We sell garden tools under our own brand and have them made under contract. We want to add a robotic lawn mower for family gardens, sold through garden centres at about 900 euros.

1. Volume: 20,000 a year. Factory cost of no more than 280 euros each, with battery, without dock.
2. It cuts a strip at least 190 mm wide. The owner sets the cutting height from above without tools, at least from 30 to 50 mm, in steps of 10 mm or less.
3. It runs at 18 V, with a rated power of 150 W, for 2.5 hours on a charge.
4. It travels at 0.45 m/s or faster on the level and climbs a slope of 35 per cent.
5. At most 750 mm long, 500 mm wide and 320 mm high, and 16.5 kg. One adult carries it with one hand.
6. It stays outdoors all season in sun, rain and wet grass: IP55.
7. It finds its way without a buried wire, and feels what it runs into, from ahead or from the side.
8. Safety to EN 50636-2-107. Blades stand still within 2 s of a stop command or a lift. There is a stop control on top, and a way to make it dead that a child can't undo.
9. It charges on the dock we already have: 21 V, 3 A, two sprung contacts 36 mm apart and 144 mm above the ground, on arms that reach 60 mm into the nose.
10. The owner can change blades and battery from below with ordinary hand tools.
11. The maker is a general appliance contractor with its own assembly lines, plastics moulding and toolroom. Its suppliers cover pressing, laser cutting, tube bending, extrusion, forging, casting, machining, powder metal, rubber, foam, springs, painting, plating, circuit boards, motors and battery packs.

## Design

**What the slope and the charge ask for**

The slope sets the drive. At the 16.5 kg limit the weight is 162 N. On 35 per cent the mower needs 53.5 N to climb and about 15 N to roll through grass (a tenth of its weight), so 69 N in all. On wheels of 113 mm radius that is 69 × 0.113 / 2 = 3.9 N·m each.

The charge sets the average power. A pack of fifteen 18650 cells gives 18 V × 7.65 Ah = 138 Wh, or 55 W over 2.5 hours. Rolling takes about 12 W and the electronics 5 W, which leaves 38 W for cutting, half of what the cutter motor can give.

**One disc between the wheels and the nose**

Two smaller discs could share the strip. They need a second motor and driver and a lift that raises both, which the cost aim speaks against, and side by side they leave a line of grass uncut between them. One disc leaves its blade tips 112 mm inside the skirt.

A rigid bar of 220 × 40 × 3 mm steel at 2,800 rpm would carry 36 J into a stone. Six small pivoting blades of 0.6 mm steel weigh about 2.4 g each and carry 0.9 J each. They fold back when they hit something. Their pivots stand at 86 mm radius and the tips at 110 mm, so the cut is 220 mm wide.

**Two driven wheels, two casters**

A steered axle needs a steering motor and linkage and can't turn on the spot. Two rear wheels with a motor each drive and steer. The nose could rest on one caster in the middle, but it sweeps 72 mm round its pivot and the blade guard takes 117 mm. The pivot would have to stand 189 mm ahead of the disc, in the middle of the nose, and on three points the mower tips sooner on a side slope. Two casters at 120 mm to each side stand 200 mm from the disc's centre and clear the guard by 11 mm.

**Drive units**

Each wheel has a brushless planetary gearmotor of 35 W: 4 N·m rated, 8 peak, 43 rpm. At 113.3 mm radius that is 0.51 m/s. The 12 mm shaft runs in the gearbox and in an outboard 6001 bearing, 27 mm from the wheel's middle. If one wheel takes the whole weight, 144 N at the 14.7 kg I expect, and slides sideways at 0.6 grip, the moment is 86 N × 113 mm = 9.8 N·m. The shaft's 10 mm end, with its flat and its M6 hole, has a section modulus of about 74 mm³, so the stress is about 130 MPa. The sharp step to 12 mm can treble that to about 400 MPa, in a rare load. Hardened 42CrMo4, to be agreed with the motor's maker, yields at about 900 MPa.

A die-cast aluminium carrier holds gearmotor, bearing and seal, because their seats must be in line and can be bored in one set-up. A plastic seat would creep.

**Raising the blades without a sliding seal**

A fixed motor with a sliding disc shaft would need a seal that slides in wet grass. Instead the whole motor rises in an aluminium cup, and an EPDM bellows closes the gap to the chassis. Nothing slides through a seal there.

A motor could work the lift, but it needs its own gears, driver and position sensor. The cost aim rules that out, so the owner turns a knob. The knob's drum has four pins in a four-start thread of 40 mm lead. Eight notches make one turn, so each gives 5 mm, and 315 degrees covers 25 to 60 mm. The moving parts weigh about 1.5 kg, which turns the drum back with 15 N × 40 mm / 2π = 0.10 N·m. A ball plunger of 6 to 12 N at 54 mm radius, on flanks of 25 degrees, holds 0.15 to 0.30 N·m.

This stack sets the height: cup, drum, console at 255 mm and knob to 285 mm.

**A sealed chassis under a floating body**

A separate bumper would feel only the nose. Here the whole outer body floats on four rubber mounts, 13 N/mm together, and two magnets over Hall sensors tell a push from ahead from one from the side. It is felt after 2 mm, at 26 N.

Under it, tub and lid form one dry room. A silicone seal 3.2 mm high lies in a groove 2.5 mm deep and is drawn down by 13 screws. Tub, lid and handle are PA6-GF30 for stiffness. The outer panels are ASA, which stands sun.

**Finding the way**

Satellite positioning is weak beside houses and under trees, and a scanning laser costs more than a camera. One camera of 140 degrees sits in a pod on the nose. Its 3 W computer gives its heat to a die-cast base with fins.

**Stopping**

The stop button opens two normally closed switches. One tells the controller; the other clears a latch that brakes all three motors without software. The disc has an inertia of about 0.00095 kg m², so 0.25 N·m stops it from 293 rad/s in 1.1 s. When the nose is lifted, each caster drops 10 mm and its magnet leaves a sensor. Past 25 degrees a tilt sensor on the main board has the controller clear the same latch. A key switch in the rear wall cuts the supply to all logic, and without that no motor can be fed.

**Processes at 20,000 a year**

This volume pays for moulds, so bosses, ribs and screw towers come free with the plastic parts. The tub needs a slide on each side for the drive units' seats. The hubs on the wheels' and the cutter's shafts are sintered, since a press forms a D bore without machining. The tail brackets are stamped from 3 mm steel. The drive wheels' tyres are TPU, moulded over the wheels.

Gearmotors, cutter motor, battery, camera, computer, bearings, shaft seals, switches and rubber mounts are bought.

**Cables**

All plugs lie inside the sealed chassis or pod. Leads leave them through split grommets in 16 mm holes that let the plugs through. Boards outside them are lacquered and have soldered leads. The cutter's cable has a loop for the lift.

**Assembly and service**

Key switch, ball plunger, casters and drive units go into the tub first, then main board and cutter, and the bellows from below. Lid, console, handle, body and pod are built as one top. It is held 200 mm over the tub while its leads are plugged in, then lowered and screwed from below. Knob, comb, battery, wheels, shield and disc follow.

For the owner, four screws open the battery hatch and each blade hangs on one screw.

**Check against the brief**

1. Cost: not costed; it must be worked out against the 280 euros, with the brakes. The single disc, the hand-worked lift, the single camera and the moulded chassis serve it.
2. Cut: met, 220 mm; 25 to 60 mm in 5 mm steps.
3. 18 V: met. 150 W: motors and electronics fill it (2 × 35 + 75 + 5 W), so the draw of the wheel brakes asked for below must still be fitted in. 2.5 hours: to be tested; tall wet grass and the brakes will shorten it, and if cutting and brakes take more than 38 W, the pack must grow.
4. Speed: met, 0.51 m/s. Slope: at 14.7 kg each wheel needs 3.5 of its 4 N·m. Grip is to be tested: with about 80 per cent of the weight on the drive wheels it takes 61 / (0.8 × 136) = 0.56, which wet grass may not give; then the tyres need deeper lugs.
5. Size: met, 657 × 445 × 285 mm. Mass: met by estimate, 14.7 kg, which leaves 1.8 kg for the brakes, sensors and soft stops still to come. Carrying: to be tested; a red handle at the tail, on four screws, takes one hand, but the nose hangs down; if that proves awkward, the handle must move nearer the centre of mass.
6. IP55: to be tested. Sun: the pod's bezel is bare PC-ABS, which weathers badly, and must be painted or made of ASA.
7. No wire: met by layout; navigation to be tested. Touch is felt from ahead and from the side. At full speed the mower carries ½ × 14.7 × 0.51² = 1.9 J, and the mounts take only 0.8 J in their 11 mm. For what the camera sees, the controller must slow it to 0.3 m/s, which leaves ½ × 14.7 × 0.3² = 0.7 J; an unseen post gives a hard knock, so the body needs soft stops for the other 1.1 J, which have to be designed and tested.
8. Blade stop: 1.1 s calculated, to be tested with the rest of the standard. Stop button and removable key: met. A lift at the tail alone leaves the casters down, and the tilt sensor acts too late, since it must let pass the 19 degrees by which the nose dips on a 35 per cent slope: missed. Before release the tail needs two lift sensors, one for the body and one for the handle, which needs a little play on the lid for it, and the stop must be timed from the first pull. How far the rear mounts stretch in a lift, how the sensor tells that from a push, and how the handle can move on its four sealed screws have to be worked out.
9. Dock: met. The contacts are 36 mm apart, flat from 137.5 to 150 mm above the ground and 43 mm behind the nose.
10. Blades and battery: met, from below.
11. Maker: its own shops and suppliers cover the made parts, but whether it can weld the caster wheels ultrasonically must be asked.

There is no holding brake, so with shorted windings the mower creeps on a steep slope, and can run off an edge or into someone: here too safety is missed. Before release both gearmotors need a brake that a spring closes when the current is off; only 7 mm lie between each motor and the battery, and holding it open takes current all the while the mower drives, so its room, power and cost have to be worked out. The model still lacks these brakes, the body's soft stops, the two lift sensors at the tail and the handle's play on the lid.

One more weak spot stays open: the body comes off only after the pod, for which the lid must be opened; packed grass is cleared from below. The buyer must say whether that suits his repair service.

design.py (build123d, millimetres) builds the pieces and their assembly, and ends with product, the parts list, where each made piece names the folder of its shop programs. Part 1 of 4:

FILE: design.py
"""Robotic lawn mower: a sealed chassis on two drive wheels and two casters, a cutting disc that a knob lifts, and a floating outer body with a camera pod.
The nose points to -x; the origin lies on the ground under the drive axle."""
import math
from functools import cache

from build123d import *


# ---- Outer body
# Hood, from the nose to the tail on the right side. A row: console opening, ridge, shoulder, hem, and the bows above and below the ridge.
HOOD = [
    [(-366, 0, 211), (-455, 0, 195), (-468, 0, 191.5), (-473, 0, 187), 1, 0],
    [(-364, 20, 212), (-450, 45, 195.5), (-464, 49, 192), (-469, 50, 187.5), 1, 0],
    [(-359, 37, 214), (-428, 84, 199), (-441, 93, 194.5), (-445, 96, 190), 1, 0],
    [(-353, 47, 215.5), (-402, 105, 205), (-413, 118.5, 202), (-417, 122, 197.5), 1, 0],
    [(-348, 53, 217), (-385, 116, 209.5), (-399.5, 131, 206.5), (-403, 135, 202), 1, 0],
    [(-340, 60, 219), (-370, 125, 213.5), (-393, 149, 194.5), (-395.5, 151.5, 190), 1, 0],
    [(-320, 71, 223), (-338, 137, 222), (-353, 176, 194.5), (-354.5, 178.5, 190), 0.5, 1],
    [(-268, 85, 232.5), (-266, 147, 235.5), (-273, 190, 196.5), (-273.5, 192, 192), 0, 1.5],
    [(-238, 90, 237.5), (-233, 148, 240.5), (-241, 192.5, 197), (-241.5, 198.5, 171.5), 0, 1.5],
    [(-180, 93, 244.5), (-165, 148, 250.5), (-192, 195, 199.5), (-206, 201, 168), -0.5, 0.5],
]
# Over the wheel the side flares. A row: opening, ridge, three points down the flare, shoulder, hem, and the bow above the ridge.
FLARE = [
    [(-112, 93, 250.5), (-90, 148, 262.5), (-101, 162, 250), (-113, 175, 237), (-135, 185, 220), (-152, 196, 202), (-178, 203, 165), -1.5],
    [(-46, 89, 255), (-18, 149, 272), (-30, 165, 260), (-42, 181, 248.5), (-84, 191, 230), (-116, 197, 204.5), (-153, 204.5, 163), -2.5],
    [(-39, 88, 255.5), (-11, 148.5, 272.5), (-23, 169, 261.5), (-35, 188.5, 242.5), (-77, 195, 225.5), (-107, 199.5, 204), (-140, 205, 161), -2.5],
]
# Behind the arch's front. A row: opening, ridge, lower edge of the cowl, and the bows above and below the ridge.
COWL = [
    [(-8, 81, 256), (22, 141, 273), (8, 184, 247.5), -2, 2.5],
    [(22, 68, 257), (54, 131, 267), (48, 178, 238.5), -0.5, 2.5],
    [(38, 57, 257), (78, 119, 259.5), (81, 174, 223), 1, 2],
    [(49, 46, 257), (100, 100, 250), (102, 146, 225), 2, 1],
    [(59, 28, 257), (117, 62, 241.5), (121, 88, 227), 2.5, 0.3],
    [(65, 0, 257), (125, 0, 238.5), (130, 0, 228), 2.5, 0],
]
LAMP_TIP, LAMP_LOW, LAMP_TOP, LAMP_END, FLANK_TOP, FLANK_LOW, SEAM, ARCH_FRONT, ARCH_END = 2, 3, 4, 5, 7, 8, 11, 12, 15  # rows at which an edge turns
OPENING_BEVEL = (5, 3)  # wide, high
RIDGE_COVE = 4  # how far the round under the hood's ridge runs to each side
STRIP_FOOT = [(-474.5, 0, 183.5), (-470.5, 50, 184), (-446.5, 97, 186.5), (-418, 130, 176), (-407, 141, 181.5), (-396, 152.5, 187.5)]  # lower edge of the light strip
WAIST = [(-462, 0), (-457, 46), (-440, 93), (-410, 127), (-400, 135), (-388, 144), (-350, 164), (-273, 177), (-241, 179), (-206, 181), (-178, 182), (-146, 183)]
WAIST_Z, WAIST_RISE, WAIST_GAP = 145, 1.4, 1.2  # height at the nose, degrees by which it rises to the rear, joint between band and skirt
WAIST_FLANGE, WAIST_COVE = 13, (0.4, 2)  # how far the round between flange and wall runs along each, outside and inside
# Skirt. A row: waist, knee, crease and hem, and how far the slope between waist and knee swells.
SKIRT = [
    [(-461, 0), (-490, 0, 121), (-492.5, 0, 117), (-493.5, 0, 104), 0],
    [(-455.5, 48), (-487.5, 55, 121), (-490, 55, 117), (-491.5, 52, 104), 0],
    [(-433, 100), (-480, 104, 121), (-482.5, 105, 117), (-485.5, 97, 104), 0],
    [(-414, 122), (-471, 127.5, 101), (-473.5, 129, 97), (-477, 125, 78), 0],
    [(-404, 131), (-460, 146, 101.5), (-462.5, 147.5, 97.5), (-465.5, 149, 55), 0],
    [(-384, 145), (-430, 179, 103), (-431.5, 181.5, 99), (-433.5, 184, 55), 0],
    [(-348, 163.5), (-375, 204.5, 104), (-375.5, 207.5, 100), (-376, 210, 55), 0],
    [(-292, 174), (-294, 213, 106), (-294, 216, 101.5), (-294, 218, 55), 1],
    [(-244, 178), (-244, 212, 121.5), (-244, 218.5, 102), (-244, 220.5, 55), 4],
    [(-196, 180.5), (-196, 211.5, 127.5), (-200, 220, 102), (-190, 222, 55), 3],
    [(-141, 182), (-139, 211, 132), (-135, 220.5, 102), (-128, 222.5, 55), 1.5],
]
SKIRT_NOTCH = [(-145, 132), (-158, 102), (-131, 55)]
PORT = [(31, 132, 7), (49, 144.5, 4), (39, 158, 6)]  # charging slot in the nose: y, z and corner radius
# Tail panel. A row: its hem before trimming, its belly, and its top at the seam.
TAIL = [
    [(154, 0, 108), (151, 0, 175), (130.5, 0, 226.5)],
    [(152, 52, 108), (148, 54, 175), (127, 52, 226)],
    [(147, 103, 108), (141, 103, 175), (118.5, 98, 225)],
    [(142, 132, 112), (130, 143, 177), (102.5, 146, 223.5)],
    [(140, 147, 120), (120, 164, 179), (82, 174, 221)],
]
TAIL_HEM = [(103, 118, 5), (114, 131, 2), (146, 131, 14), (175, 165, 0)]  # y, z, corner radius
TAIL_BOSS = 5  # how far the middle of the panel is raised
BOSS_FOOT = [(0, 176), (50, 176), (84, 175), (98, 169), (112, 151), (126, 131), (134, 119), (0, 113)]
BOSS_TOP = [(0, 167), (50, 167), (80, 166), (91, 161), (103, 144), (115, 127), (121, 118), (0, 113.5)]
SLOT_MOUTH = [(0, 222.5), (60, 222), (110, 221), (146, 220), (135, 209), (112, 201), (60, 201), (0, 201)]  # the grip slot
SLOT_THROAT = [(0, 222), (60, 221.5), (106.5, 220.5), (136, 219), (126.5, 209.5), (107.5, 202), (60, 202), (0, 202)]
SLOT_DEPTH, SLOT_LIP = 8, 2.5  # its bevel ends in a land at the throat
TAIL_WINDOW, INLAY = [(84, 123, 5), (97, 139, 5), (84, 154, 8)], 1.5
# Front comb. A row: lower and upper edge of its lip, its crest, its rear edge.
COMB = [
    [(-497, 0, 84), (-496, 0, 89), (-488, 0, 96), (-452, 0, 99.5)],
    [(-495, 50, 84), (-494, 50, 89), (-486, 50, 96), (-450, 50, 99.5)],
    [(-489, 88, 84), (-487, 91, 89), (-480, 95, 96), (-446, 97, 99.5)],
    [(-479, 120, 55), (-476, 125, 56), (-467, 135, 57), (-444, 139, 58)],
]
COMB_RIBS, COMB_PITCH, COMB_RIB, COMB_FOOT_Z, COMB_DEPTH, COMB_BACK_Y = 13, 14.5, 2.2, 66, 20, 112
COMB_SWEEP = 980  # the comb's lip falls back by y * y over this
COMB_FRONT = (2.3, 9.6)  # how far behind the lip a rib begins, at its root and at its foot
COMB_CORNER, COMB_ROOT = 1.5, 1.2  # radii where the ribs meet their back wall, and both meet the roof
COMB_GATE = (-458, 5)  # x and diameter of a pad for the sprue, on the roof and clear of the skirt
# Carrying handle: fingers pass through the grip slot, under its rear edge, and hook up into it. A row: rear edge, crest, front edge.
HANDLE = [
    [(113, 0, 220), (100, 0, 235), (72, 0, 238)],
    [(110, 50, 220), (92, 50, 236), (50, 50, 238)],
    [(104, 85, 220), (76, 85, 237), (10, 85, 239)],
    [(99, 108, 220), (72, 108, 237), (8, 108, 240)],
]
HANDLE_T, HANDLE_WALL_X, HANDLE_WALL_Y, HANDLE_WALL_Z = 4, 76, 102, 192  # the wall that closes the grip's pocket
ARCH_CHANNEL, CHANNEL_DEPTH = [(-21, 145, 0), (-7, 145, 0), (-32, 179, 0), (-46, 177, 0)], 1.4  # sunk in the cowl along its seam, over each wheel
COWL_GATE = (10, 2.2)  # a land on its rear edge, on which the mould's gate is cut off flush
SKIN, SEAM_GAP, COWL_SHIFT = 3.5, 0.6, (0.4, 0, -0.5)  # wall of the outer body and its joints
HOOD_SCREWS = [(-432, 70, 185), (-315, 155, 197), (-190, 165, 214)]  # tops of the band's towers
SKIRT_SCREWS = [(-421, 96), (-270, 163), (-160, 168)]
COMB_SCREWS, COMB_Z, COMB_PAD = [(-464, 58), (-458, 85)], 100.5, 6.5
GUSSET_T, GUSSET_FOOT, GUSSET_FOOT_Z, GUSSET_BACK, GUSSET_NOSE_Z = 1.6, 7, COMB_Z + 0.5, 9, 111  # through each of the comb's bosses: its reach from the screw at the foot and behind the root
LAMP_AT, LAMP_TURN, LAMP_BOARD = (-396, 123, 184), 42, (12, 24)
BRACKET_Z, BRACKET_X, BRACKET_T, BRACKET_R, BRACKET_LEG, BRACKET_FOOT_Z = 228, 87, 3, 3, (128, 152), 180  # top face, rear face, sheet, bend
BRACKET_PLATE = [(-20, 124, 4), (36, 119, 4), (78, BRACKET_LEG[0], 0), (78, BRACKET_LEG[1], 0), (74, 156, 2), (20, 157, 4), (-20, 141, 4)]
BRACKET_HOOD, BRACKET_COWL, BRACKET_TAIL = [(-12, 132), (28, 127)], [(30, 150), (68, 147)], [(145, 204), (145, 188)]  # screws
# The body floats on four soft rubber mounts, 13 N/mm together: a bump is sensed after 2 mm, and it has 11 mm to stop in (7 sideways)
BUFFERS, BUFFER_D, BUFFER_H, BUFFER_PLATE, BUFFER_STUD, BUFFER_NUT = [(-303, 106, 173), (-45, 124, 206)], 20, 30, 2, 18, 6
BUFFER_ROOF, BUFFER_INSERT, BUTTON_INSERT, INSERT_MOUTH = 4.5, (6, 7, 8), (5, 6, 8), 0.06  # an insert: thread, hole, length; its hole tapers
BODY_MAGNET, MAGNET_D, MAGNET_H, BUMP_SENSOR_Y = (-385, 25, 191), 10, 3, 19  # aslant over their sensors: the sum tells a push from ahead, the difference one from the side

# ---- Moulded features and screws
DRAFT, RIB_DRAFT, PIN_DRAFT, RIM_DRAFT, CAST_DRAFT = 1, 0.6, 0.55, 5, 2
INSIDE, OUTSIDE, RIB_ROOT = 0.5, 1.5, 0.25  # radii where moulded walls meet, and at the foot of a rib or boss, in walls
GATE_FLAT = 0.4  # by which the gated edge of a cover or window stands back, to keep the gate's mark off its seat
SCREW, PILOT, CLEAR, BOSS = 4.2, 3.4, 4.6, 8.6  # thread-forming housing screws
SMALL_SCREW, SMALL_PILOT, SMALL_CLEAR, SMALL_BOSS = 2.9, 2.4, 3.2, 6.2
TOWER_D, TOWER_WALL, TOWER_DRAFT = 16, 2.5, 1.5  # hollow towers that a screw is driven up into
GEAR_SEAL, TOWER_SEAL, PEDESTAL_SEAL, BONDED_T, BONDED_LIP = (4.5, 5.4, 7), (4.6, 6, 9), (3.1, 4.1, 6.4), 1, 0.15  # bonded seals under screws that pass a sealed wall: lip, ring's bore, outside
M4_CLEAR, M6_CLEAR, PCB, BOARD_CORNER = 4.5, 6.6, 1.6, 2

# ---- Chassis
AXLE_Z = 113
TUB = [(64, 96, 6), (-275, 96, 30), (-338, 50, 30), (-425, 50, 18)]  # half the floor: x, y, corner radius
FLOOR_Z, RIM_Z, TUB_WALL, TUB_DRAFT, RIM_T, RIM_OUT = 80, 155, 4, 3, 4.5, 10.5  # rim
FLOOR_RIBS, KEELS, RIB_H, RIB_T = (-385, -330, -275, -125, -80), (-24, 24), 14, 2.2  # across and along the tub
GROOVE_IN, GROOVE_OUT, GROOVE_DEPTH, SEAL_H, SEAL_PLAY = 3, 8, 2.5, 3.2, 0.6
LID_SCREWS, EAR_D = [(52, 112), (-75, 112), (-145, 112), (-262, 112), (-348, 66), (-405, 66), (80, 0)], 16
FINS, FIN_PITCH, FIN_T, FIN_TIP_Z, FIN_ROOT, FIN_TIP = 8, 26.4, 3, 54, (14, 61), (41, 54)  # rake under the tail
DECK_Z, LID_WALL, LID_FLANGE = 184, 4, 4
LID_RIBS, LID_RIB_H = (-258, -115, -65, 30), 8
DOME_D, DOME_Z = 102, 226.5  # over the lift drum
HANDLE_SCREWS, HANDLE_Z = [(20, 88), (55, 84)], 214
KEYPAD_CABLE_X, NOSE_CABLE_X, GROMMET, GROMMET_PANEL, GROMMET_LIP = -90, -412, (5, 16, 19), 4, 1.5  # a split grommet: bore, hole, flange; the plugs pass the hole
NOSE_LEADS, NOSE_LEAD_R = {"charge": (2, [160]), "lamp": (1.2, [118, 88]), "lift": (3, [38])}, 5  # in the nose grommet, on the right side: diameter and angles
BREATHER_AT, BREATHER_HOLE, BREATHER = (-90, 30), 5, (14, 0.3)  # lets out the air that heat and the cup's stroke displace
BATTERY_X, BATTERY, PULL_TAB = -6, (100, 60, 72), (20, 55, 0.2)
KEY_AT, KEY_BARREL, KEY_BEZEL, KEY_NUT, KEY_CORE, KEY_BOW = (-62, 132), (19, 26), (23, 3), (22, 3), 13, (22, 20, 4)  # the main switch in the rear wall
HATCH, HATCH_T, HATCH_GAP, HATCH_SCREWS = [(62, 48, 6), (-64, 48, 8)], 4, 1.4, [(-50, 41), (55, 26.4)]
FOAM_T, GASKET_IN, GASKET_W, PAD, PAD_RIBS = 2, 0.2, 4, (70, 44, 4), (-30, 18)
MAIN_AT, MAIN_BOARD, MAIN_HOLES = (-107, 0, 104), (86, 170), (72, 154)
TILT_AT, TILT_SENSOR = (0, 30), (3, 3, 1)  # on the main board, from its middle
SENSOR_BOARD, SENSOR_HOLES, SENSOR_X, SENSOR_Z = (22, 76), 66, -392, 173
CONTACT_AT, CONTACT_W, CONTACT_T, CONTACT_R, CONTACT_REACH, CONTACT_TAIL, CONTACT_DROP = (-444, 18), 12, 1.2, 3.6, 10, 5, 17.5  # on the lid, behind the slot
TERMINAL_D, TERMINAL_T, TERMINAL_L = 5.6, 0.8, 11

# ---- Drive wheels; along the axle from the tyre's inner face
WHEEL_Y, WHEEL_W, TREAD_R, LUG_R, LUG_T, LUGS, LUG_SPLIT, LUG_PHASE = 160, 46, 107, 113.3, 4, 18, 19, 5
RING_R, RING_W = 95.4, 2.4
RIM_R, RIM_KEYS, WEB_Z, WHEEL_WALL, WHEEL_RIBS, TYRE_WRAP = 101, 12, 39, 3.5, 12, 2.2
DISH_R, DISH_Z, NAVE_FOOT_R, NAVE_R, NAVE_Z, COVER_WALL = 85, 42, 48, 39.5, 59, 2.8
SPOKES, SPOKE_TIP_R, SPOKE_TIP_Z, SPOKE_TIP_W, SPOKE_ROOT_W, SPOKE_FLANK = 3, 80, 48, 25, 38, 4
CAP_R, CAP_FLOOR_R, CAP_DEPTH, CAP_WALL = 37, 29, 4, 2
CAP_SPIGOT_R, CAP_BEAD, CAP_BEAD_W, PRY_NOTCH, COVER_SCREW_R, GUARD_Z, GUARD_T = 35, 0.55, 24, (8, 1.2), 58, 26, 2
HUB_AF, HUB_CORNER, HUB_Z, HUB_L, HUB_PLAY = 24, 1.5, 20, 20.5, 0.08
# Drive units; along the axle from the tub's pad
PAD_Y, PAD_BORE, PAD_D, CARRIER_SCREWS, CARRIER_FLANGE, CARRIER_T = 112, 54, 63, (40, 66), (64, 80), 4
GEAR_FACE, GEAR_D, GEAR_L, GEAR_PCD, GEAR_PILOT, CAN_D, CAN_L = 24, 52, 55, 44, 28, 45, 44
SHAFT_D, SHAFT_END, SHAFT_FLAT, NOSE_D, NOSE_END, AXLE_BEARING_Z, AXLE_SEAL_Z = 12, 10, 9, 35, 58, 40, 49
BEARING_6001, BEARING_608, AXLE_SEAL = (12, 28, 8), (8, 22, 7), (12, 24, 7)
NOSE_BORE, BORE_STOCK, BEARING_PLAY, SEAL_PRESS, LEAD_IN = 18, 0.6, 0.02, 0.1, 0.5
SEAT = (-0.045, 0.03)  # a moulded bearing seat's radius at its floor and at its mouth, from the bearing's
CARRIER_RING, SPINDLE_RING, MOTOR_RING, KNOB_RING = (56, 2), (18, 2.5), (46, 2), (9, 2)  # O-rings: bore, cord

# ---- Casters
CASTER_X, CASTER_Y, TRAIL, CASTER_R, CASTER_W, CASTER_TREAD = -360, 120, 25, 46, 34, 6
ROD_D, ROD_BEND, ROD_SIDE, ROD_RUN_Z, ROD_TOP, ROD_END, ROD_THREAD = 8, 12, 33, 101, 180, 24, (14, 13)  # the upper nut is run down to the end of its thread
SWIVEL_Z, SPACER_L, COLLAR_D, COLLAR_L, SWIVEL_D, CASTER_WALL, TONGUE_H, TYRE_GRIP, TYRE_VEE = 122, 10, 18, 8, 18, 2.5, 1.5, 0.2, 1.5
SWIVEL_BUSH, BUSH_FLANGE, BUSH_PRESS, CASTER_DROP = (8.08, 10, 9.5, 15), 1, 0.07, 10  # a bush: bore, its seat, length, flange; a caster drops when the mower is lifted
LIFT_MAGNET, LIFT_TOWER_D, LIFT_SENSOR, LIFT_HOLES = (4, 4), 24, (12, 36, 3), 28  # 25 mT at the sensor on the ground, 2 mT when lifted

# ---- Cutter and lift
CUTTER_X = -200
CUT_HEIGHT, CUT_LOW, CUT_HIGH, CUT_STEP, LEAD, STARTS = 55, 25, 60, 5, 40, 4
CUP_RISE, CUP_D, CUP_H, CUP_WALL, CUP_FLOOR = 19, 70, 136, 2.2, 3  # the cup's floor stands CUP_RISE over the blades
THREAD_H, THREAD_LAND, THREAD_ROOT, THREAD_CREST, THREAD_TURNS, THREAD_HALF, THREAD_PLAY = 4, 0.3, 4.8, 2.1, 6, 30, 0.3
EAR_Z, EAR, CABLE_Z, CUP_STOCK, CUP_TURNED = 57, (6, 9, 4), 67, 0.4, 56  # the cup is turned as far as the tub guides it
TOWER_Z, TOWER_R, TOWER_BORE_R, ROOF_Z, ROOF_T, WELL_R = 150, 44, 40.5, 96, 4, 65  # the bellows hangs from the roof of a well in the floor
ROOF_RELIEF = 1.2  # cores the roof out under the tower's foot
BELLOWS_R, BELLOWS_FOLDS, BELLOWS_WALL, BELLOWS_LIP_R, BELLOWS_RIM, BELLOWS_SQUEEZE = (36.5, 49.5), 3, 1, (27.5, 34), 2, 0.4
BELLOWS_RING_R, BELLOWS_RING_T, BELLOWS_SCREW_R, BELLOWS_SCREWS = (50.5, 63), 3, 57, (40, 100, 160)
BELLOWS_BEAD_W, BELLOWS_BEAD_IN, BELLOWS_RING_H, BELLOWS_RING_RIB = 1.4, 1.5, 10, 2.2  # a sealing bead on flange and lip, so far from their inner edges; the ring over its two ribs
DRUM_BORE_R, DRUM_TOP, DRUM_FLANGE_R, DRUM_WALL, PIN_Z, PIN_D, PIN_L, PIN_TIP_R = 39.4, 219.5, 59, 3, 160, 5, 10, 35.8
DRUM_PLAY, SPINDLE_KEY, NOTCH_SLOPE = 0.9, 6.9, 25  # under the lid; the flat on one corner of the spindle; the flanks of a notch
SPINDLE_D, SPINDLE_AF, SPINDLE_STEP, SPINDLE_TOP, KNOB_RING_Z, KNOB_RING_BORE = 18, 14, 256, 274, 276, 12.2
DETENT_R, DETENT_ANGLE, PLUNGER_Z, PLUNGER_D, PLUNGER_L, BALL_D, BALL_RISE, STOP_R, STOP_T = 54, 135, TOWER_Z - 1.3, 6, 7, 5, 1.6, (60.5, 67), 3
MOTOR_D, MOTOR_L, MOTOR_PCD, MOTOR_HOLES, MOTOR_PILOT, MOTOR_JOURNAL, MOTOR_SHAFT, MOTOR_FLAT = 57, 55, 38, 6, 22, 12, 8, 7
SHIELD_R, SHIELD_T, SHIELD_DROP, SHIELD_PAD_R = 117, 3, 16, 25
FENCE_BELOW, FENCE_WALL, FENCE_TEETH, FENCE_PITCH, FENCE_TOOTH = 5, 2.2, 17, 7, 5  # its fence reaches below the blades; in front it is a comb that lets the grass in
DISC_R, DISC_T, DISC_Z, DISC_DISH, DISC_RIM, DISC_HUB_D, DISC_HUB_T, DISC_PCD, NECK_D, NECK_Z = 96, 3, 1, 2, 8, 40, 5, 29, 16, 10
BLADES, BLADE_R, BLADE, BLADE_TIP, BLADE_HOLE, BLADE_BEVEL = 6, 86, (35, 18, 0.6), 24, 6.3, 15

# ---- Console
CONSOLE = [(51, 33, 45), (-4, 72, 70), (CUTTER_X - 72, 72, 71.5)]
CONSOLE_Z, CONSOLE_BEVEL, CONSOLE_DRAFT, CONSOLE_WALL = 255, (4, 6), 10, 3.5
DIAL_RING_R, DIAL_RING_W, DIAL_R, TICK = 69.5, 2, 60, (1.2, 6, 0.4)
GATE_POCKET = (10, 0.7)  # degrees and depth of two pockets in the ring's groove, which take the marks of its gates
PANEL = [(-21, 63, 12), (-119, 63, 12), (-119, 32, 2), (-103, 26, 2)]
DISPLAY_X, DISPLAY, PANEL_T, PANEL_FRAME = -42, (22, 50), 2, 4
BADGE, BADGE_X = (12, 30, 1.5), -115  # a sunk field between dial and panel
CONSOLE_SCREWS, CONSOLE_SCREW_Z = [(-140, 52), (-30, 52)], 238
KEYPAD_AT, KEYPAD_BOARD, KEYPAD_HOLES, KEYPAD_SHIFT = (-56, 0, 243), (156, 58), (112, 46), -14
KEY_X, KEY_Y, KEY_PAD, DISPLAY_T = -82, (-21, -7, 7, 21), 10, 6
KNOB_D, KNOB_Z, KNOB_FLANGE, KNOB_FOOT_R, KNOB_R, KNOB_H, KNOB_CROWN, KNOB_CORNER, KNOB_BEVEL, KNOB_WALL = 102, 256, 6, 47.5, 43, 26, 2.5, 9, 2, 3
KNOB_FOOT_BLEND = 1.2  # where its sides meet the flange
GRIP_W, GRIP_H, GRIP_DEPTH, GRIP_RIBS, GRIP_PITCH = (35, 30), 14, 0.8, 11, 2.5
BUTTON = [(33, 26, 60), (10, 58, 5), (-15, 54, 5)]
BUTTON_Z, BUTTON_TOP, BUTTON_CROWN_R, BUTTON_WALL = 258, 274, 330, 2.5
BUTTON_POST, POST_D, POST_Z, GUIDE_D, GUIDE_L, BUTTON_BUSH = (4, 36), 10.4, 259.5, 6, 60, (6.3, 8, 6, 10.4)  # the button slides on two long shoulder screws in acetal bushes
SLEEVE_BORE, SPRING_D, SPRING_WIRE, SPRING_L, SPRING_FREE = BUTTON_BUSH[1], 13.2, 0.8, 11, 15
STOP_SWITCH_AT, STOP_SWITCH, SWITCH_PIN, SWITCH_TRAVEL, SWITCH_GAP = (10, 4), (13.3, 5.3, 7), 2.4, 3.3, 0.3  # they open 1.1 mm into the 3 mm stroke

# ---- Camera pod
POD = [(-311, 48, 14), (-385, 57, 250), (-452, 58, 4), (-464, 41, 3)]
POD_SEAM_Z, POD_TOP_Z, POD_FOOT_Z, POD_ROUND, POD_WALL = 239, 260, 221, 13, 2.5
HUMP_FOOT, HUMP_TOP, HUMP_Z = [(-430, 40, 6), (-463.5, 40, 3)], [(-454, 29, 4), (-463, 30, 2.5)], 276
HUMP_PANEL, HUMP_PANEL_Z, HUMP_PANEL_DEPTH = (13, 48, 3), 268, 0.5  # sunk in the back of the hump
HEAD = [(32, 214.5, 4), (40, 246, 20), (33, 276, 9)]  # the bezel from the front: y, z, corner radius
HEAD_SILL = (223.5, 226)  # a wall across the bezel, over its chin, which meets the front of the base
HEAD_X, HEAD_NOSE, HEAD_CHIN, HEAD_BROW_Z, HEAD_FRAME, GLASS_T = -464, -477, -468, 243, 3, 1.5
POD_GATE = (8, 1.8, 0.7)  # width and overlap of the gate under the top's rear seam, and the depth of the base's pocket for its mark
VENTS, VENT_X, VENT_PITCH, VENT_T, VENT_Y, VENT_Z = 11, -456, 6.8, 2.6, 35, 215
PEDESTAL, PEDESTAL_SCREWS, POD_CABLE_D, POD_RING = [(-316, 25, 8), (-352, 25, 8)], [(-326, 16), (-342, 16)], 18, (20, 2)
POD_SCREWS, BEZEL_SCREW, POD_NOTCH = [(-330, 35), (-440, 43)], (23, 254), (29, 227, 263)
VISION_X, VISION, VISION_HOLES, VISION_Z = -402, (76, 56, 12), (68, 48), 231
CAMERA_X, CAMERA, CAMERA_HOLES, LENS_D, LENS_L, LENS_FLARE, LENS_LAND = -462, (30, 20), 23, 14, 9, 63, 1.5

# ---- Sockets on the boards, from each board's middle
MAIN_PLUGS = {"battery": (33, 0), "right motor": (33, 50), "left motor": (33, -50), "cutter": (-33, 58), "charge": (-33, -60), "keypad": (17, 0), "vision": (-35, -30), "sensor": (-35, 28), "key": (26.5, -9.5), "thermistor": (17, 12)}
SENSOR_PLUGS = {"main": (6, 0), "right lamp": (-6, 6), "left lamp": (-6, -6), "right lift": (-6, 22), "left lift": (-6, -22)}
KEYPAD_LEADS, LAMP_LEADS = (-54, 0), (1.5, -8)  # soldered in and lacquered: no plug lies outside the seal


# ---- Shapes that several pieces use

def slope(degrees):
    return math.tan(math.radians(degrees))


def both(places):
    """Places (x, y, ...) of the right side, and those of the left."""
    return [(p[0], side * p[1], *p[2:]) for p in places for side in ((1, -1) if p[1] else (1,))]


def whole(half):
    """The corners of an outline that is the same left and right."""
    return half + [(x, -y, r) for x, y, r in half[::-1]]


def upright(half):
    """The same for an outline (y, z, radius) that is seen from the front or the rear."""
    return half + [(-y, z, r) for y, z, r in half[::-1]]


def oblong(length, width, radius, x=0, y=0):
    return [(x + i * length / 2, y + j * width / 2, radius) for i, j in ((1, 1), (-1, 1), (-1, -1), (1, -1))]


def regular(sides, radius, corner=0, turn=0):
    return [(*polar(radius, turn + 360 * i / sides), corner) for i in range(sides)]


def polar(radius, angle):
    return radius * math.cos(math.radians(angle)), radius * math.sin(math.radians(angle))


def outline(corners, z=0, grow=0, least=0.5):
    """A closed line through corners (x, y, radius), anticlockwise, set outward by grow."""
    points, ends = [Vector(x, y, z) for x, y, _ in corners], []
    for i, point in enumerate(points):
        a, b = (point - points[i - 1]).normalized(), (points[(i + 1) % len(points)] - point).normalized()
        turn = math.atan2(a.cross(b).Z, a.dot(b))
        out = Vector(a.Y + b.Y, -a.X - b.X).normalized()
        point += out * (grow / math.cos(turn / 2))
        radius = corners[i][2] and max(corners[i][2] + math.copysign(1, turn) * grow, min(least, corners[i][2]))
        run = radius * math.tan(abs(turn) / 2)
        ends.append((point - a * run, point - out * math.copysign(radius / math.cos(turn / 2) - radius, turn), point + b * run))
    edges = []
    for i, arc in enumerate(ends):
        if corners[i][2]:
            edges.append(Edge.make_three_point_arc(*arc))
        edges.append(Edge.make_line(arc[2], ends[(i + 1) % len(ends)][0]))
    return Wire(edges)


def stack(corners, *levels):
    """A solid through an outline at levels (z, grow)."""
    return Solid.make_loft([outline(corners, z, grow) for z, grow in levels], ruled=True)


def drafted(corners, root, tip, draft=DRAFT, grow=0):
    """A solid that has the outline at its tip and widens toward its root."""
    return stack(corners, (root, grow + abs(tip - root) * slope(draft)), (tip, grow))


def rib(a, b, root, tip, thickness):
    a, b = Vector(a), Vector(b)
    return Plane((a + b) / 2, x_dir=b - a) * drafted(oblong((b - a).length, thickness, 0), root, tip, RIB_DRAFT)


def turned(*profile):
    """A solid of revolution about z through points (r, z)."""
    return Solid.revolve(Face(Wire.make_polygon([(r, 0, z) for r, z in profile])), 360, Axis.Z)


def blended(*profile):
    """The same, with the corners rounded that are given as (r, z, radius)."""
    return Solid.revolve(Face(Plane.XZ * outline([(*point, 0)[:3] for point in profile])), 360, Axis.Z)


def rounded_end(solid, radius, end=-1):
    """The solid with the edges of its top (-1) or bottom (0) rounded."""
    return solid.fillet(radius, solid.faces().sort_by(Axis.Z)[end].edges())


def post(d, root, tip, x=0, y=0, draft=DRAFT):
    """A round boss, or the room for a core pin: d across at its tip."""
    return Pos(x, y) * turned((0, root), (d / 2 + abs(tip - root) * slope(draft), root), (d / 2, tip), (0, tip))


def bore(d, z0, z1, x=0, y=0):
    return Solid.make_cylinder(d / 2, abs(z1 - z0), Plane((x, y, min(z0, z1))))


def pilot(d, mouth, end, x=0, y=0):
    """The room of a core pin for a screw: d across at the mouth, and a little narrower further in."""
    over = math.copysign(1, mouth - end)
    return post(d - 2 * abs(end - mouth) * slope(PIN_DRAFT), mouth + over, end, x, y, PIN_DRAFT)


def tower(x, y, root, top, d=TOWER_D):
    return post(d, root, top, x, y, TOWER_DRAFT)


def tower_room(x, y, root, top, d=TOWER_D, hole=CLEAR, roof=SKIN, corner=0):
    """The inside of a tower, open below, and the screw's hole in its roof."""
    room = post(d - 2 * TOWER_WALL, root - 1, top - roof, x, y, TOWER_DRAFT)
    return (rounded_end(room, corner) if corner else room) + bore(hole, top - roof - 1, top + 1, x, y)


def skin_boss(skin, foot, d=BOSS, hole=PILOT, way=(0, 0, 1)):
    """A cored boss from foot to the inside of a sculpted wall."""
    hit, normal = min(skin.find_intersection_points(Axis(foot, way)), key=lambda found: (found[0] - Vector(foot)).length)
    length, place = (hit - Vector(foot)).length, Plane(foot, z_dir=way)
    boss = place * (post(d, length + d, 0, draft=RIB_DRAFT) - pilot(hole, 0, length + 2 * d))
    return boss.split(Plane(hit - normal * (SKIN / 2), z_dir=normal))


def roots(edges, bosses):
    """Those of the edges that lie on the outside of a boss."""
    sides = [boss.faces().sort_by(SortBy.AREA)[-1] for boss in bosses]
    return [edge for edge in edges if any(side.distance_to(edge.position_at(0.5)) < 0.01 for side in sides)]


def ring_groove(size):
    """The groove of an O-ring (bore, cord) in a face at z = 0."""
    r, cord = sum(size) / 2, size[1]
    return turned((r - 0.68 * cord, -1), (r + 0.68 * cord, -1), (r + 0.65 * cord, 0.78 * cord), (r - 0.65 * cord, 0.78 * cord))


def d_shape(d, flat, z0, z1):
    """A round with one flat toward +x."""
    return bore(d, z0, z1) - Solid.make_box(d, d, abs(z1 - z0) + 2, Plane((flat - d / 2, -d / 2, min(z0, z1) - 1)))


FROM_FRONT = Plane((0, 0, 0), x_dir=(0, 1, 0), z_dir=(1, 0, 0))  # y and z across, x along


def rail(points, corners, closed):
    """The cubic Bezier poles of a fair curve through the points; it may turn sharply at the corners."""
    count = len(points)
    steps = [points[(i + 1) % count] - points[i] for i in range(count - (not closed))]
    ways, lengths = [s.normalized() for s in steps], [s.length for s in steps]
    sharp = [i in corners or not closed and i in (0, count - 1) for i in range(count)]
    leave, reach = list(ways), list(ways)
    for _ in range(16):
        for i, way in enumerate(ways):
            if sharp[i]:
                leave[i] = (way * 3 - reach[i]) / 2
            else:
                a, b = lengths[i - 1], lengths[i]
                leave[i] = reach[i - 1] = ((ways[i - 1] * 3 - leave[i - 1]) * b + (way * 3 - reach[i]) * a) / (2 * (a + b))
            if sharp[(i + 1) % count]:
                reach[i] = (way * 3 - leave[i]) / 2
    return [[points[i], points[i] + leave[i] * h / 3, points[(i + 1) % count] - reach[i] * h / 3, points[(i + 1) % count]] for i, h in enumerate(lengths)]


def shortened(poles, run):
    """The poles of a Bezier curve that ends run earlier."""
    share, kept = 1 - run / (poles[-1] - poles[0]).length, []
    while poles:
        kept, poles = kept + poles[:1], [a + (b - a) * share for a, b in zip(poles, poles[1:])]
    return kept


def coved(patches, span, run):
    """The patches with a round in the crease before a span. It takes run from both sides, and the span's number."""
    cells = {(i, k + (k >= span)): poles for (i, k), poles in patches.items()}
    for i in {i for i, _ in patches}:
        cells[i, span - 1] = [shortened(poles, run) for poles in patches[i, span - 1]]
        cells[i, span + 1] = [shortened(poles[::-1], run)[::-1] for poles in patches[i, span]]
        cells[i, span] = [[a[-1], crease[0], b[0]] for a, crease, b in zip(cells[i, span - 1], patches[i, span], cells[i, span + 1])]
    return cells


class Net:
    """A sculpted surface, the same left and right. rows: points across it, from the middle out along the right side, each from one edge to the other;
    spans: the two or three rails of each flat or bowed band; corners: the rows at which each rail turns sharply; level: rails whose rim is horizontal;
    bevelled: rails whose rim has draft."""

    def __init__(self, rows, spans, corners, closed=False, level=(), bevelled=()):
        right = [[Vector(p) for p in row] for row in rows]
        left = [[Vector(p.X, -p.Y, p.Z) for p in row] for row in right[len(rows) - 1 - closed:0:-1]]
        self.rows, self.spans, self.closed, self.middle = left + right, spans, closed, len(left)
        self.corners = [{self.middle + side * i for i in corners.get(j, ()) for side in (1, -1)} for j in range(len(rows[0]))]
        normals = {}
        for (i, k), poles in self.patches(self.rows).items():
            for at, edge, along in ((i, poles[0], [q - p for p, q in zip(*poles[:2])]), ((i + 1) % len(self.rows), poles[3], [q - p for p, q in zip(*poles[2:])])):
                ends = [(along[0], edge[1] - edge[0]), (along[0] + along[1] * 2 + along[-1], edge[-1] - edge[0]), (along[-1], edge[-1] - edge[-2])]
                for j, (u, v) in zip(spans[k], ends if len(edge) == 3 else ends[::2]):
                    normals.setdefault((at, j), []).append((v.cross(u).normalized(), v))
        self.out = {}
        for (i, j), found in normals.items():
            mean = sum((n for n, _ in found), Vector()).normalized()
            way, across = mean * len(found) / sum(mean.dot(n) for n, _ in found), found[0][1]
            if j in level:
                way -= across * (way.Z / across.Z)
            if j in bevelled:
                way += across.normalized() * slope(RIM_DRAFT if j else -RIM_DRAFT)
            self.out[i, j] = way

    def patches(self, rows):
        rails = [rail([row[j] for row in rows], corners, self.closed) for j, corners in enumerate(self.corners)]
        bow = lambda a, m, b: [a, m * 2 - (a + b) / 2, b]
        return {(i, k): [list(p) if len(p) == 2 else bow(*p) for p in zip(*(rails[j][i] for j in span))] for i in range(len(rails[0])) for k, span in enumerate(self.spans)}

    def moved(self, by, lift=0):
        return self.patches([[p + self.out[i, j] * by + Vector(0, 0, lift) for j, p in enumerate(row)] for i, row in enumerate(self.rows)])

    def solid(self, outer, inner, keep=lambda row, span: True, lift=0, cove=None):
        """The wall between two offsets of the surface, over the cells that keep() takes; lift raises the outer one; cove (span, outer run, inner run) rounds a crease."""
        top, under = self.moved(outer, lift), self.moved(inner)
        if cove:
            top, under = coved(top, cove[0], cove[1]), coved(under, cove[0], cove[2])
        count = len(self.rows)
        cells = {(i, k) for i, k in top if keep(i - self.middle if i >= self.middle else self.middle - 1 - i, k)}
        faces = []
        for i, k in sorted(cells):
            a, b = top[i, k], under[i, k]
            faces += [a, b]
            for beside, edge in ((((i - 1) % count, k), lambda p: p[0]), (((i + 1) % count, k), lambda p: p[-1]), ((i, k - 1), lambda p: [r[0] for r in p]), ((i, k + 1), lambda p: [r[-1] for r in p])):
                if beside not in cells:
                    faces.append([edge(a), edge(b)])
        return Solid(Shell([Face.make_bezier_surface(poles) for poles in faces])).fix()


def between(a, b, share, bow=0):
    """A point on the way from a to b, lifted off that line by a parabola of the height bow."""
    a, b = Vector(a), Vector(b)
    way = (b - a).normalized()
    return a + (b - a) * share + (Vector(0, 0, 1) - way * way.Z).normalized() * (4 * share * (1 - share) * bow)


def waist_z(x):
    return WAIST_Z + (x - WAIST[0][0]) * math.tan(math.radians(WAIST_RISE))


def waist(x, y, inset=0):
    """A point of the waist's plane, inset from (x, y) toward the body's spine."""
    p = Vector(x, y) - (Vector(x, y) - Vector(max(x, -320), 0)).normalized() * inset
    return Vector(p.X, p.Y, waist_z(p.X))


@cache
def hood_net():
    def crown(opening, ridge, bow):
        outward = (Vector(opening) - Vector(min(max(opening[0], -280), -30), 0, opening[2])).normalized()
        brim = Vector(opening) + outward * OPENING_BEVEL[0] + Vector(0, 0, OPENING_BEVEL[1])
        return [opening, brim, between(brim, ridge, 0.5, bow), ridge]

    rows = [[*crown(o, r, top), *(between(r, s, t, side) for t in (0.25, 0.5, 0.75)), s, h] for o, r, s, h, top, side in HOOD]
    rows += [[*crown(row[0], row[1], row[-1]), *row[2:-1]] for row in FLARE]
    rows += [[*crown(o, r, top), between(r, e, 0.5, side), e, *(between(r, e, t) for t in (1.2, 1.4, 1.6))] for o, r, e, top, side in COWL]
    lamp, arch = [LAMP_TIP, LAMP_TOP, LAMP_END], [SEAM, ARCH_FRONT]
    corners = {4: lamp + arch + [ARCH_END], 5: lamp + arch + [ARCH_END], 6: lamp + arch, 7: lamp + arch, 8: lamp + arch + [FLANK_TOP, FLANK_LOW]}
    return Net([row[::-1] for row in rows], [(0, 1), (1, 2, 3), (3, 4, 5), (5, 6, 7), (7, 8)], {8 - j: at for j, at in corners.items()}, closed=True, level=[0])


def in_hood(row, span):
    return row < SEAM or span >= 3


def in_cowl(row, span):
    return span < 3 and row == SEAM or span == 2 and row > SEAM


@cache
def strip_net():
    return Net([[foot, Vector(row[3]) - Vector(0, 0, SEAM_GAP)] for row, foot in zip(HOOD, STRIP_FOOT)], [(0, 1)], {0: [LAMP_TIP, LAMP_LOW], 1: [LAMP_TIP, LAMP_TOP]}, level=[0, 1])


@cache
def band_net():
    tops = [Vector(foot) + Vector(0, 0, SEAM_GAP / 2) for foot in STRIP_FOOT] + [row[3] for row in HOOD[len(STRIP_FOOT):]] + [row[6] for row in FLARE[:2]]
    rows = [[waist(*w, WAIST_FLANGE), waist(*w), Vector(top) - Vector(0, 0, SEAM_GAP)] for w, top in zip(WAIST, tops)]
    return Net(rows, [(0, 1), (1, 2)], {2: [LAMP_TIP, LAMP_LOW, LAMP_END, FLANK_TOP, FLANK_LOW]}, level=[2], bevelled=[0])


@cache
def skirt_net():
    brims = [waist(*row[0]) for row in SKIRT]
    rows = [[hem, crease, knee, between(brim, knee, 0.5, swell), brim, waist(*w, WAIST_FLANGE)] for brim, (w, knee, crease, hem, swell) in zip(brims, SKIRT)]
    return Net(rows, [(0, 1), (1, 2), (2, 3, 4), (4, 5)], {0: [2, 4], 1: [2, 3], 2: [2, 3, 7, 8], 3: [2, 3, 7]}, level=[0], bevelled=[5])


@cache
def tail_net():
    return Net([row[::-1] for row in TAIL], [(0, 1, 2)], {})


# ---- Outer body

def port():
    """The charging slot, through band and skirt."""
    return FROM_FRONT * stack(upright(PORT), (-500, 0), (-435, 0))


def screw_pad(x, y, d, z0, z1):
    """A level seat on both sides of a sloping wall, drafted from its middle."""
    return Pos(x, y) * turned((0, z0), (d / 2, z0), (d / 2 + 0.1, (z0 + z1) / 2), (d / 2, z1), (0, z1))


def waist_lug(x, y, side):
    """On the flange of the band (side 1) or of the skirt (-1)."""
    return post(15, waist_z(x) - side, waist_z(x) + side * (SKIN + WAIST_GAP), x, y, RIM_DRAFT)


def waist_joint(side):
    """What lies beyond that flange's face."""
    return Pos(waist(*WAIST[0])) * Rot(0, -WAIST_RISE, 0) * stack(oblong(900, 600, 0), (side * WAIST_GAP / 2, 0), (-side * 10, 0))


def waist_seat(x, y, side):
    """Where band and skirt touch."""
    return post(BOSS, waist_z(x) + side * WAIST_GAP, waist_z(x), x, y, RIM_DRAFT)


def make_hood():
    skin = hood_net().solid(0, -SKIN, in_hood)
    bosses = [skin_boss(skin, at) for at in both(HOOD_SCREWS + [(x, y, BRACKET_Z) for x, y in BRACKET_HOOD])]
    bosses += [skin_boss(skin, (x, y, z + BUFFER_H), 14, BUFFER_INSERT[1] + INSERT_MOUTH) for x, y, z in both(BUFFERS)]  # for brass inserts
    bosses += [skin_boss(skin, at, MAGNET_D + 4, MAGNET_D + 0.15) for at in both([BODY_MAGNET])]
    with BuildPart() as hood:
        add(skin)
        add(bosses, clean=False)
        fillet(roots(hood.edges(Select.NEW), bosses), RIB_ROOT * SKIN)
        add(hood_net().solid(-SKIN / 2, 0.15 - SKIN, lambda row, span: span == 3 and row < SEAM, cove=(3, 1, RIDGE_COVE)), clean=False)  # fills the crease under the ridge
    return hood.part


def make_cowl():
    skin = Pos(COWL_SHIFT) * hood_net().solid(0, -SKIN, in_cowl)
    channel = Pos(COWL_SHIFT) * hood_net().solid(SKIN, -CHANNEL_DEPTH) & stack(ARCH_CHANNEL, (235, -1.5), (285, 1.5))
    with BuildPart() as cowl:
        add(skin)
        add([channel, channel.mirror(Plane.XZ)], mode=Mode.SUBTRACT, clean=False)
        add([skin_boss(skin, (x, y, BRACKET_Z)) for x, y in both(BRACKET_COWL)], clean=False)
        add(Pos(COWL[-1][2]) * Pos(COWL_SHIFT) * drafted(oblong(2, COWL_GATE[0] + 1, 0, -0.9), -0.1, COWL_GATE[1] + 0.1), clean=False)
    return cowl.part


@cache
def tail_skin():
    return tail_net().solid(0, -SKIN)


def tail_plug(outer, inner, outer_by, inner_by, grow=0, corners=()):
    """A solid along x whose bevel runs from the outline outer, outer_by over the tail's skin, to the outline inner, inner_by over it."""
    def ring(half, by):
        middle = sum(z for _, z in half) / len(half)
        skin = [max(p.X for p, _ in tail_skin().find_intersection_points(Axis((0, min(y, 140), max(z, 122)), (1, 0, 0)))) for y, z in half]
        right = [Vector(x + by, y and y + grow, z + math.copysign(grow, z - middle)) for x, (y, z) in zip(skin, half)]
        return right + [Vector(p.X, -p.Y, p.Z) for p in right[-2:0:-1]]

    count = 2 * len(outer) - 2
    rails = [rail(ring(half, by), {*corners, *(count - i for i in corners)}, True) for half, by in ((outer, outer_by), (inner, inner_by))]
    flat = lambda curve, x: [[Vector(x, p.Y, p.Z) for p in poles] for poles in curve]
    rails = [flat(rails[0], 190), *rails, flat(rails[1], 60)]
    faces = [Face.make_bezier_surface([p, q]) for a, b in zip(rails, rails[1:]) for p, q in zip(a, b)]
    return Solid(Shell(faces + [Face(Wire([Edge.make_bezier(*poles) for poles in end])) for end in (rails[0], rails[-1])])).fix()


def wider(near, far, share):
    return [(a + (c - a) * share, b + (d - b) * share) for (a, b), (c, d) in zip(near, far)]


def tail_inlay(outer, inner, grow):
    return tail_net().solid(TAIL_BOSS + outer, TAIL_BOSS + inner) & FROM_FRONT * stack(upright(TAIL_WINDOW), (130, grow), (170, grow))


def make_tail_panel():
    bevel = wider(BOSS_FOOT, BOSS_TOP, 1.3), wider(BOSS_FOOT, BOSS_TOP, -0.4)
    hem = upright([(TAIL_HEM[-1][0], 90, 0), *TAIL_HEM[::-1]])
    with BuildPart() as panel:
        add(tail_skin())
        add(tail_net().solid(TAIL_BOSS, -SKIN / 2) & tail_plug(*bevel, 1.3 * TAIL_BOSS, -0.4 * TAIL_BOSS, corners=[6]), clean=False)
        add(tail_net().solid(TAIL_BOSS - SKIN, -2 * SKIN) & tail_plug(*bevel, 1.3 * TAIL_BOSS - SKIN, -0.4 * TAIL_BOSS - SKIN, -1, [6]), mode=Mode.SUBTRACT, clean=False)
        add(Pos(1 - SLOT_DEPTH, 0) * tail_net().solid(SKIN - 0.3, -SKIN / 2) & tail_plug(SLOT_MOUTH, SLOT_THROAT, -SLOT_LIP, -SLOT_DEPTH - SLOT_LIP, 2.2, [3]), clean=False)  # the slot's lip
        add(tail_plug(SLOT_MOUTH, SLOT_THROAT, 0.5, -SLOT_DEPTH, corners=[3]), mode=Mode.SUBTRACT, clean=False)
        add(FROM_FRONT * stack(hem, (100, 0.5), (170, -0.5)), mode=Mode.SUBTRACT, clean=False)
        add(tail_inlay(2, -INLAY - 0.1, 0.2), mode=Mode.SUBTRACT, clean=False)
        add([skin_boss(tail_skin(), (BRACKET_X, side * y, z), way=(1, 0, 0)) for y, z in BRACKET_TAIL for side in (1, -1)], clean=False)
    return panel.part


def make_tail_window():
    with BuildPart() as window:
        add(tail_inlay(0, -INLAY, 0))
        split(bisect_by=Plane.XY.offset(TAIL_WINDOW[0][1] + GATE_FLAT))
    return window.part

def make_tail_bracket_right():
    inner, leg = BRACKET_X - BRACKET_T, BRACKET_PLATE[2][0]
    with BuildPart() as bracket:
        with BuildSketch(Plane.XY.offset(BRACKET_Z)):
            add(Face(outline(BRACKET_PLATE)))
            with Locations(*BRACKET_HOOD, *BRACKET_COWL):
                Circle(CLEAR / 2, mode=Mode.SUBTRACT)
        extrude(amount=-BRACKET_T)
        with BuildSketch(Plane.XZ.offset(-BRACKET_LEG[0])):
            add(Face(outline([(leg, BRACKET_Z, 0), (leg, BRACKET_Z - BRACKET_T, 0), (inner, BRACKET_Z - BRACKET_T, BRACKET_R), (inner, BRACKET_FOOT_Z, 0), (BRACKET_X, BRACKET_FOOT_Z, 0), (BRACKET_X, BRACKET_Z, BRACKET_R + BRACKET_T)])))
        extrude(amount=BRACKET_LEG[0] - BRACKET_LEG[1])
        add([FROM_FRONT * bore(CLEAR, inner - 1, BRACKET_X + 1, y, z) for y, z in BRACKET_TAIL], mode=Mode.SUBTRACT)
    return bracket.part


def make_tail_bracket_left():
    with BuildPart() as bracket:
        add(make_tail_bracket_right().mirror(Plane.XZ))
    return bracket.part


def make_waist_band():
    lamps = both([LAMP_AT])
    with BuildPart() as lugs:
        add([waist_lug(x, y, 1) for x, y in both(SKIRT_SCREWS)])
        add([post(BOSS, waist_z(x) + 1, waist_z(x) + 15, x, y) for x, y in both(SKIRT_SCREWS)])
        fillet(lugs.edges(Select.NEW), RIB_ROOT * SKIN)
    with BuildPart() as band:
        add(band_net().solid(0, -SKIN, cove=(1, *WAIST_COVE)))
        add(port(), mode=Mode.SUBTRACT, clean=False)
        add([tower(x, y, waist_z(x) - 1, z) for x, y, z in both(HOOD_SCREWS)], clean=False)
        add([tower(x, y, waist_z(x) - 1, z - 9, 11) + post(SMALL_BOSS, z - 10, z, x, y) for x, y, z in lamps], clean=False)
        add(lugs.part, clean=False)
        add(waist_joint(1), mode=Mode.SUBTRACT, clean=False)
        add([waist_seat(x, y, 1) for x, y in both(SKIRT_SCREWS)], clean=False)
        add([tower_room(x, y, waist_z(x), z, corner=INSIDE * TOWER_WALL) for x, y, z in both(HOOD_SCREWS)], mode=Mode.SUBTRACT, clean=False)
        add([rounded_end(post(6, waist_z(x) - 1, z - 12, x, y, TOWER_DRAFT), INSIDE * TOWER_WALL) for x, y, z in lamps] + [pilot(SMALL_PILOT, z, z - 9.5, x, y) for x, y, z in lamps], mode=Mode.SUBTRACT, clean=False)
        add([pilot(PILOT, waist_z(x), waist_z(x) + 13.5, x, y) for x, y in both(SKIRT_SCREWS)], mode=Mode.SUBTRACT, clean=False)
    return band.part


def make_light_strip():
    with BuildPart() as strip:
        add(strip_net().solid(0, -SKIN))
    return strip.part


def skirt_notch(side):
    """Where the skirt's end is cut back before a wheel."""
    (top_x, top_z), (x, z), (foot_x, foot_z) = SKIRT_NOTCH
    return Plane.XZ * stack([(2 * top_x - x, 2 * top_z - z, 0), (x, z, 0), (1.2 * foot_x - 0.2 * x, 1.2 * foot_z - 0.2 * z, 0), (0, foot_z - 20, 0), (0, 2 * top_z - z + 10, 0)], (-side * 200, 0), (-side * 232, 0))


def comb_boss(x, y):
    """A boss for the comb. Its gusset carries a bump into the skirt's front wall."""
    nose, top = COMB[0][0][0], WAIST_Z + SKIN
    side = [(nose, GUSSET_NOSE_Z, 0), (x - GUSSET_FOOT, GUSSET_FOOT_Z, 0), (x + GUSSET_FOOT, GUSSET_FOOT_Z, 0), (x + GUSSET_BACK, top, 0), (nose, top, 0)]
    with BuildPart() as boss:
        add(rib((nose, y), (x + 2 * GUSSET_BACK, y), top, COMB_Z, GUSSET_T))
        add(Plane.XZ * stack(side, (-y - SKIN, 0), (-y + SKIN, 0)), mode=Mode.INTERSECT)
        add(post(BOSS, top, COMB_Z, x, y, RIB_DRAFT))
        add([pilot(PILOT, COMB_Z, top + 1, x, y), skirt_net().solid(0, -SKIN / 2)], mode=Mode.SUBTRACT, clean=False)
    return boss.solids().sort_by(Axis.Z)[0]


@cache
def plain_skirt():
    bosses = [comb_boss(x, y) for x, y in both(COMB_SCREWS)]
    with BuildPart() as skirt:
        add(skirt_net().solid(0, -SKIN, cove=(3, *WAIST_COVE)))
        add(bosses, clean=False)
        fillet([edge for edge in skirt.edges(Select.NEW) if not edge.is_closed], RIB_ROOT * SKIN)  # all but the floors of the holes
        add(port(), mode=Mode.SUBTRACT, clean=False)
        add([waist_lug(x, y, -1) for x, y in both(SKIRT_SCREWS)], clean=False)
        add(waist_joint(-1), mode=Mode.SUBTRACT, clean=False)
        add([waist_seat(x, y, -1) for x, y in both(SKIRT_SCREWS)], clean=False)
        add([bore(CLEAR, waist_z(x) - 7, waist_z(x) + 1, x, y) for x, y in both(SKIRT_SCREWS)], mode=Mode.SUBTRACT, clean=False)
    return skirt.part


def make_skirt():
    with BuildPart() as skirt:
        add(plain_skirt())
        add([skirt_notch(1), skirt_notch(-1)], mode=Mode.SUBTRACT, clean=False)
    return skirt.part


def comb_lip(y):
    return COMB[0][0][0] + y * y / COMB_SWEEP


def comb_ribs(z, front, grow):
    """The outline of the ribs and their back wall, set outward by grow; the ribs begin front behind the lip."""
    places, half, end = [(i - COMB_RIBS // 2) * COMB_PITCH for i in range(COMB_RIBS)], COMB_RIB / 2 + grow, COMB_BACK_Y + grow
    wall = lambda y, radius=0: (comb_lip(y) + COMB_DEPTH - grow, y, radius)
    ribs = [corner for y in places[::-1] for corner in (wall(y + half, COMB_CORNER), (comb_lip(y) + front, y + half, 0), (comb_lip(y) + front, y - half, 0), wall(y - half, COMB_CORNER))]
    return outline([*((comb_lip(y) + COMB_DEPTH + COMB_RIB + grow, y, 0) for y in (-end, *places[1::2], end)), wall(end), *ribs, wall(-end)], z)


def make_front_comb():
    net, root = Net(COMB, [(0, 1), (1, 2), (2, 3)], {j: [2] for j in range(4)}), COMB_Z - 3
    with BuildPart() as ribs:
        add(Solid.make_loft([comb_ribs(root, COMB_FRONT[0], (root - COMB_FOOT_Z) * slope(RIB_DRAFT)), comb_ribs(COMB_FOOT_Z, COMB_FRONT[1], 0)], ruled=True))
        add(net.solid(-SKIN / 2, -SKIN / 2, lift=45), mode=Mode.SUBTRACT, clean=False)
    with BuildPart() as comb:
        add(net.solid(0, -SKIN))
        add(ribs.part, clean=False)
        fillet([edge for edge in comb.edges(Select.NEW) if edge.center().X > comb_lip(edge.center().Y) + COMB_DEPTH / 2], COMB_ROOT)  # under the roof
        add([screw_pad(x, y, 10, COMB_Z - COMB_PAD, COMB_Z) for x, y in both(COMB_SCREWS)] + [post(COMB_GATE[1], root, COMB_Z, COMB_GATE[0], 0, RIM_DRAFT)], clean=False)
        add([post(CLEAR, COMB_Z - COMB_PAD - 1, COMB_Z + 1, x, y) for x, y in both(COMB_SCREWS)], mode=Mode.SUBTRACT, clean=False)
    return comb.part


def make_handle():
    net = Net([row[::-1] for row in HANDLE], [(0, 1, 2)], {})
    skin = net.solid(0, -HANDLE_T)
    wall = drafted(oblong(RIB_T, 2 * HANDLE_WALL_Y, 0.8, HANDLE_WALL_X), HANDLE[0][2][2], HANDLE_WALL_Z, RIB_DRAFT)
    bosses = [skin_boss(skin, (x, y, HANDLE_Z)) for x, y in both(HANDLE_SCREWS)]
    with BuildPart() as handle:
        add(skin)
        add(wall - net.solid(-HANDLE_T / 2, -HANDLE_T / 2, lift=20), clean=False)
        fillet(handle.edges(Select.NEW), INSIDE * RIB_T)
        add(bosses, clean=False)
        fillet(roots(handle.edges(Select.NEW), bosses), RIB_ROOT * HANDLE_T)
    return handle.part


# ---- Chassis

def tub_body(inset=0, foot=FLOOR_Z, top=RIM_Z - 1):
    return stack(whole(TUB), *((z, (z - FLOOR_Z) * slope(TUB_DRAFT) - inset) for z in (foot, top)))


def tub_room():
    return rounded_end(tub_body(TUB_WALL, FLOOR_Z + TUB_WALL, RIM_Z + 1), INSIDE * TUB_WALL, 0)


def axle(side, y):
    """The frame of a drive unit or wheel: z outward along the axle, x up."""
    return Plane((0, side * y, AXLE_Z), x_dir=(0, 0, 1), z_dir=(0, side, 0)).location


def corners_of(size, x=0, y=0):
    return [(x + i * size[0] / 2, y + j * size[1] / 2) for i in (1, -1) for j in (1, -1)]


def fin(i, root):
    """One tooth of the rake under the tail."""
    tooth = oblong(FIN_ROOT[1] - FIN_ROOT[0], FIN_T + 1, 0.6, sum(FIN_ROOT) / 2), oblong(FIN_TIP[1] - FIN_TIP[0], FIN_T, 0.6, sum(FIN_TIP) / 2), oblong(FIN_TIP[1] - FIN_TIP[0] - 6, FIN_T - 0.3, 0.6, sum(FIN_TIP) / 2 + 1)
    return Pos(0, (i - (FINS - 1) / 2) * FIN_PITCH) * Solid.make_loft([outline(c, z) for c, z in zip(tooth, (root, FIN_TIP_Z + 2.5, FIN_TIP_Z))], ruled=True)


def hatch_opening(grow=0):
    return oblong(BATTERY[0] + 2 * (2.5 + grow), BATTERY[1] + 2 * (2.5 + grow), 3 + grow, BATTERY_X)


def ear(x, y, reach=9):
    """The outline of a lug on the rim, round the screw at x, y."""
    return oblong(EAR_D, EAR_D + reach, EAR_D / 2 - 0.5, x, y - math.copysign(reach / 2, y)) if y else oblong(EAR_D + reach, EAR_D, EAR_D / 2 - 0.5, x - reach / 2)


def outrigger_outline():
    return [(-318, 66, 0), (CASTER_X + 8, CASTER_Y + 3, 0), (CASTER_X - 8, CASTER_Y - 1, 0), (-366, 56, 0)]


def key_place():
    """The main switch's seat on the outside of the rear wall; z points out."""
    y, z = KEY_AT
    return Pos(TUB[0][0] + (z - FLOOR_Z) * slope(TUB_DRAFT), y, z) * Rot(0, 90 + TUB_DRAFT, 0)


def bellows_screws():
    return both([polar(BELLOWS_SCREW_R, angle) for angle in BELLOWS_SCREWS])
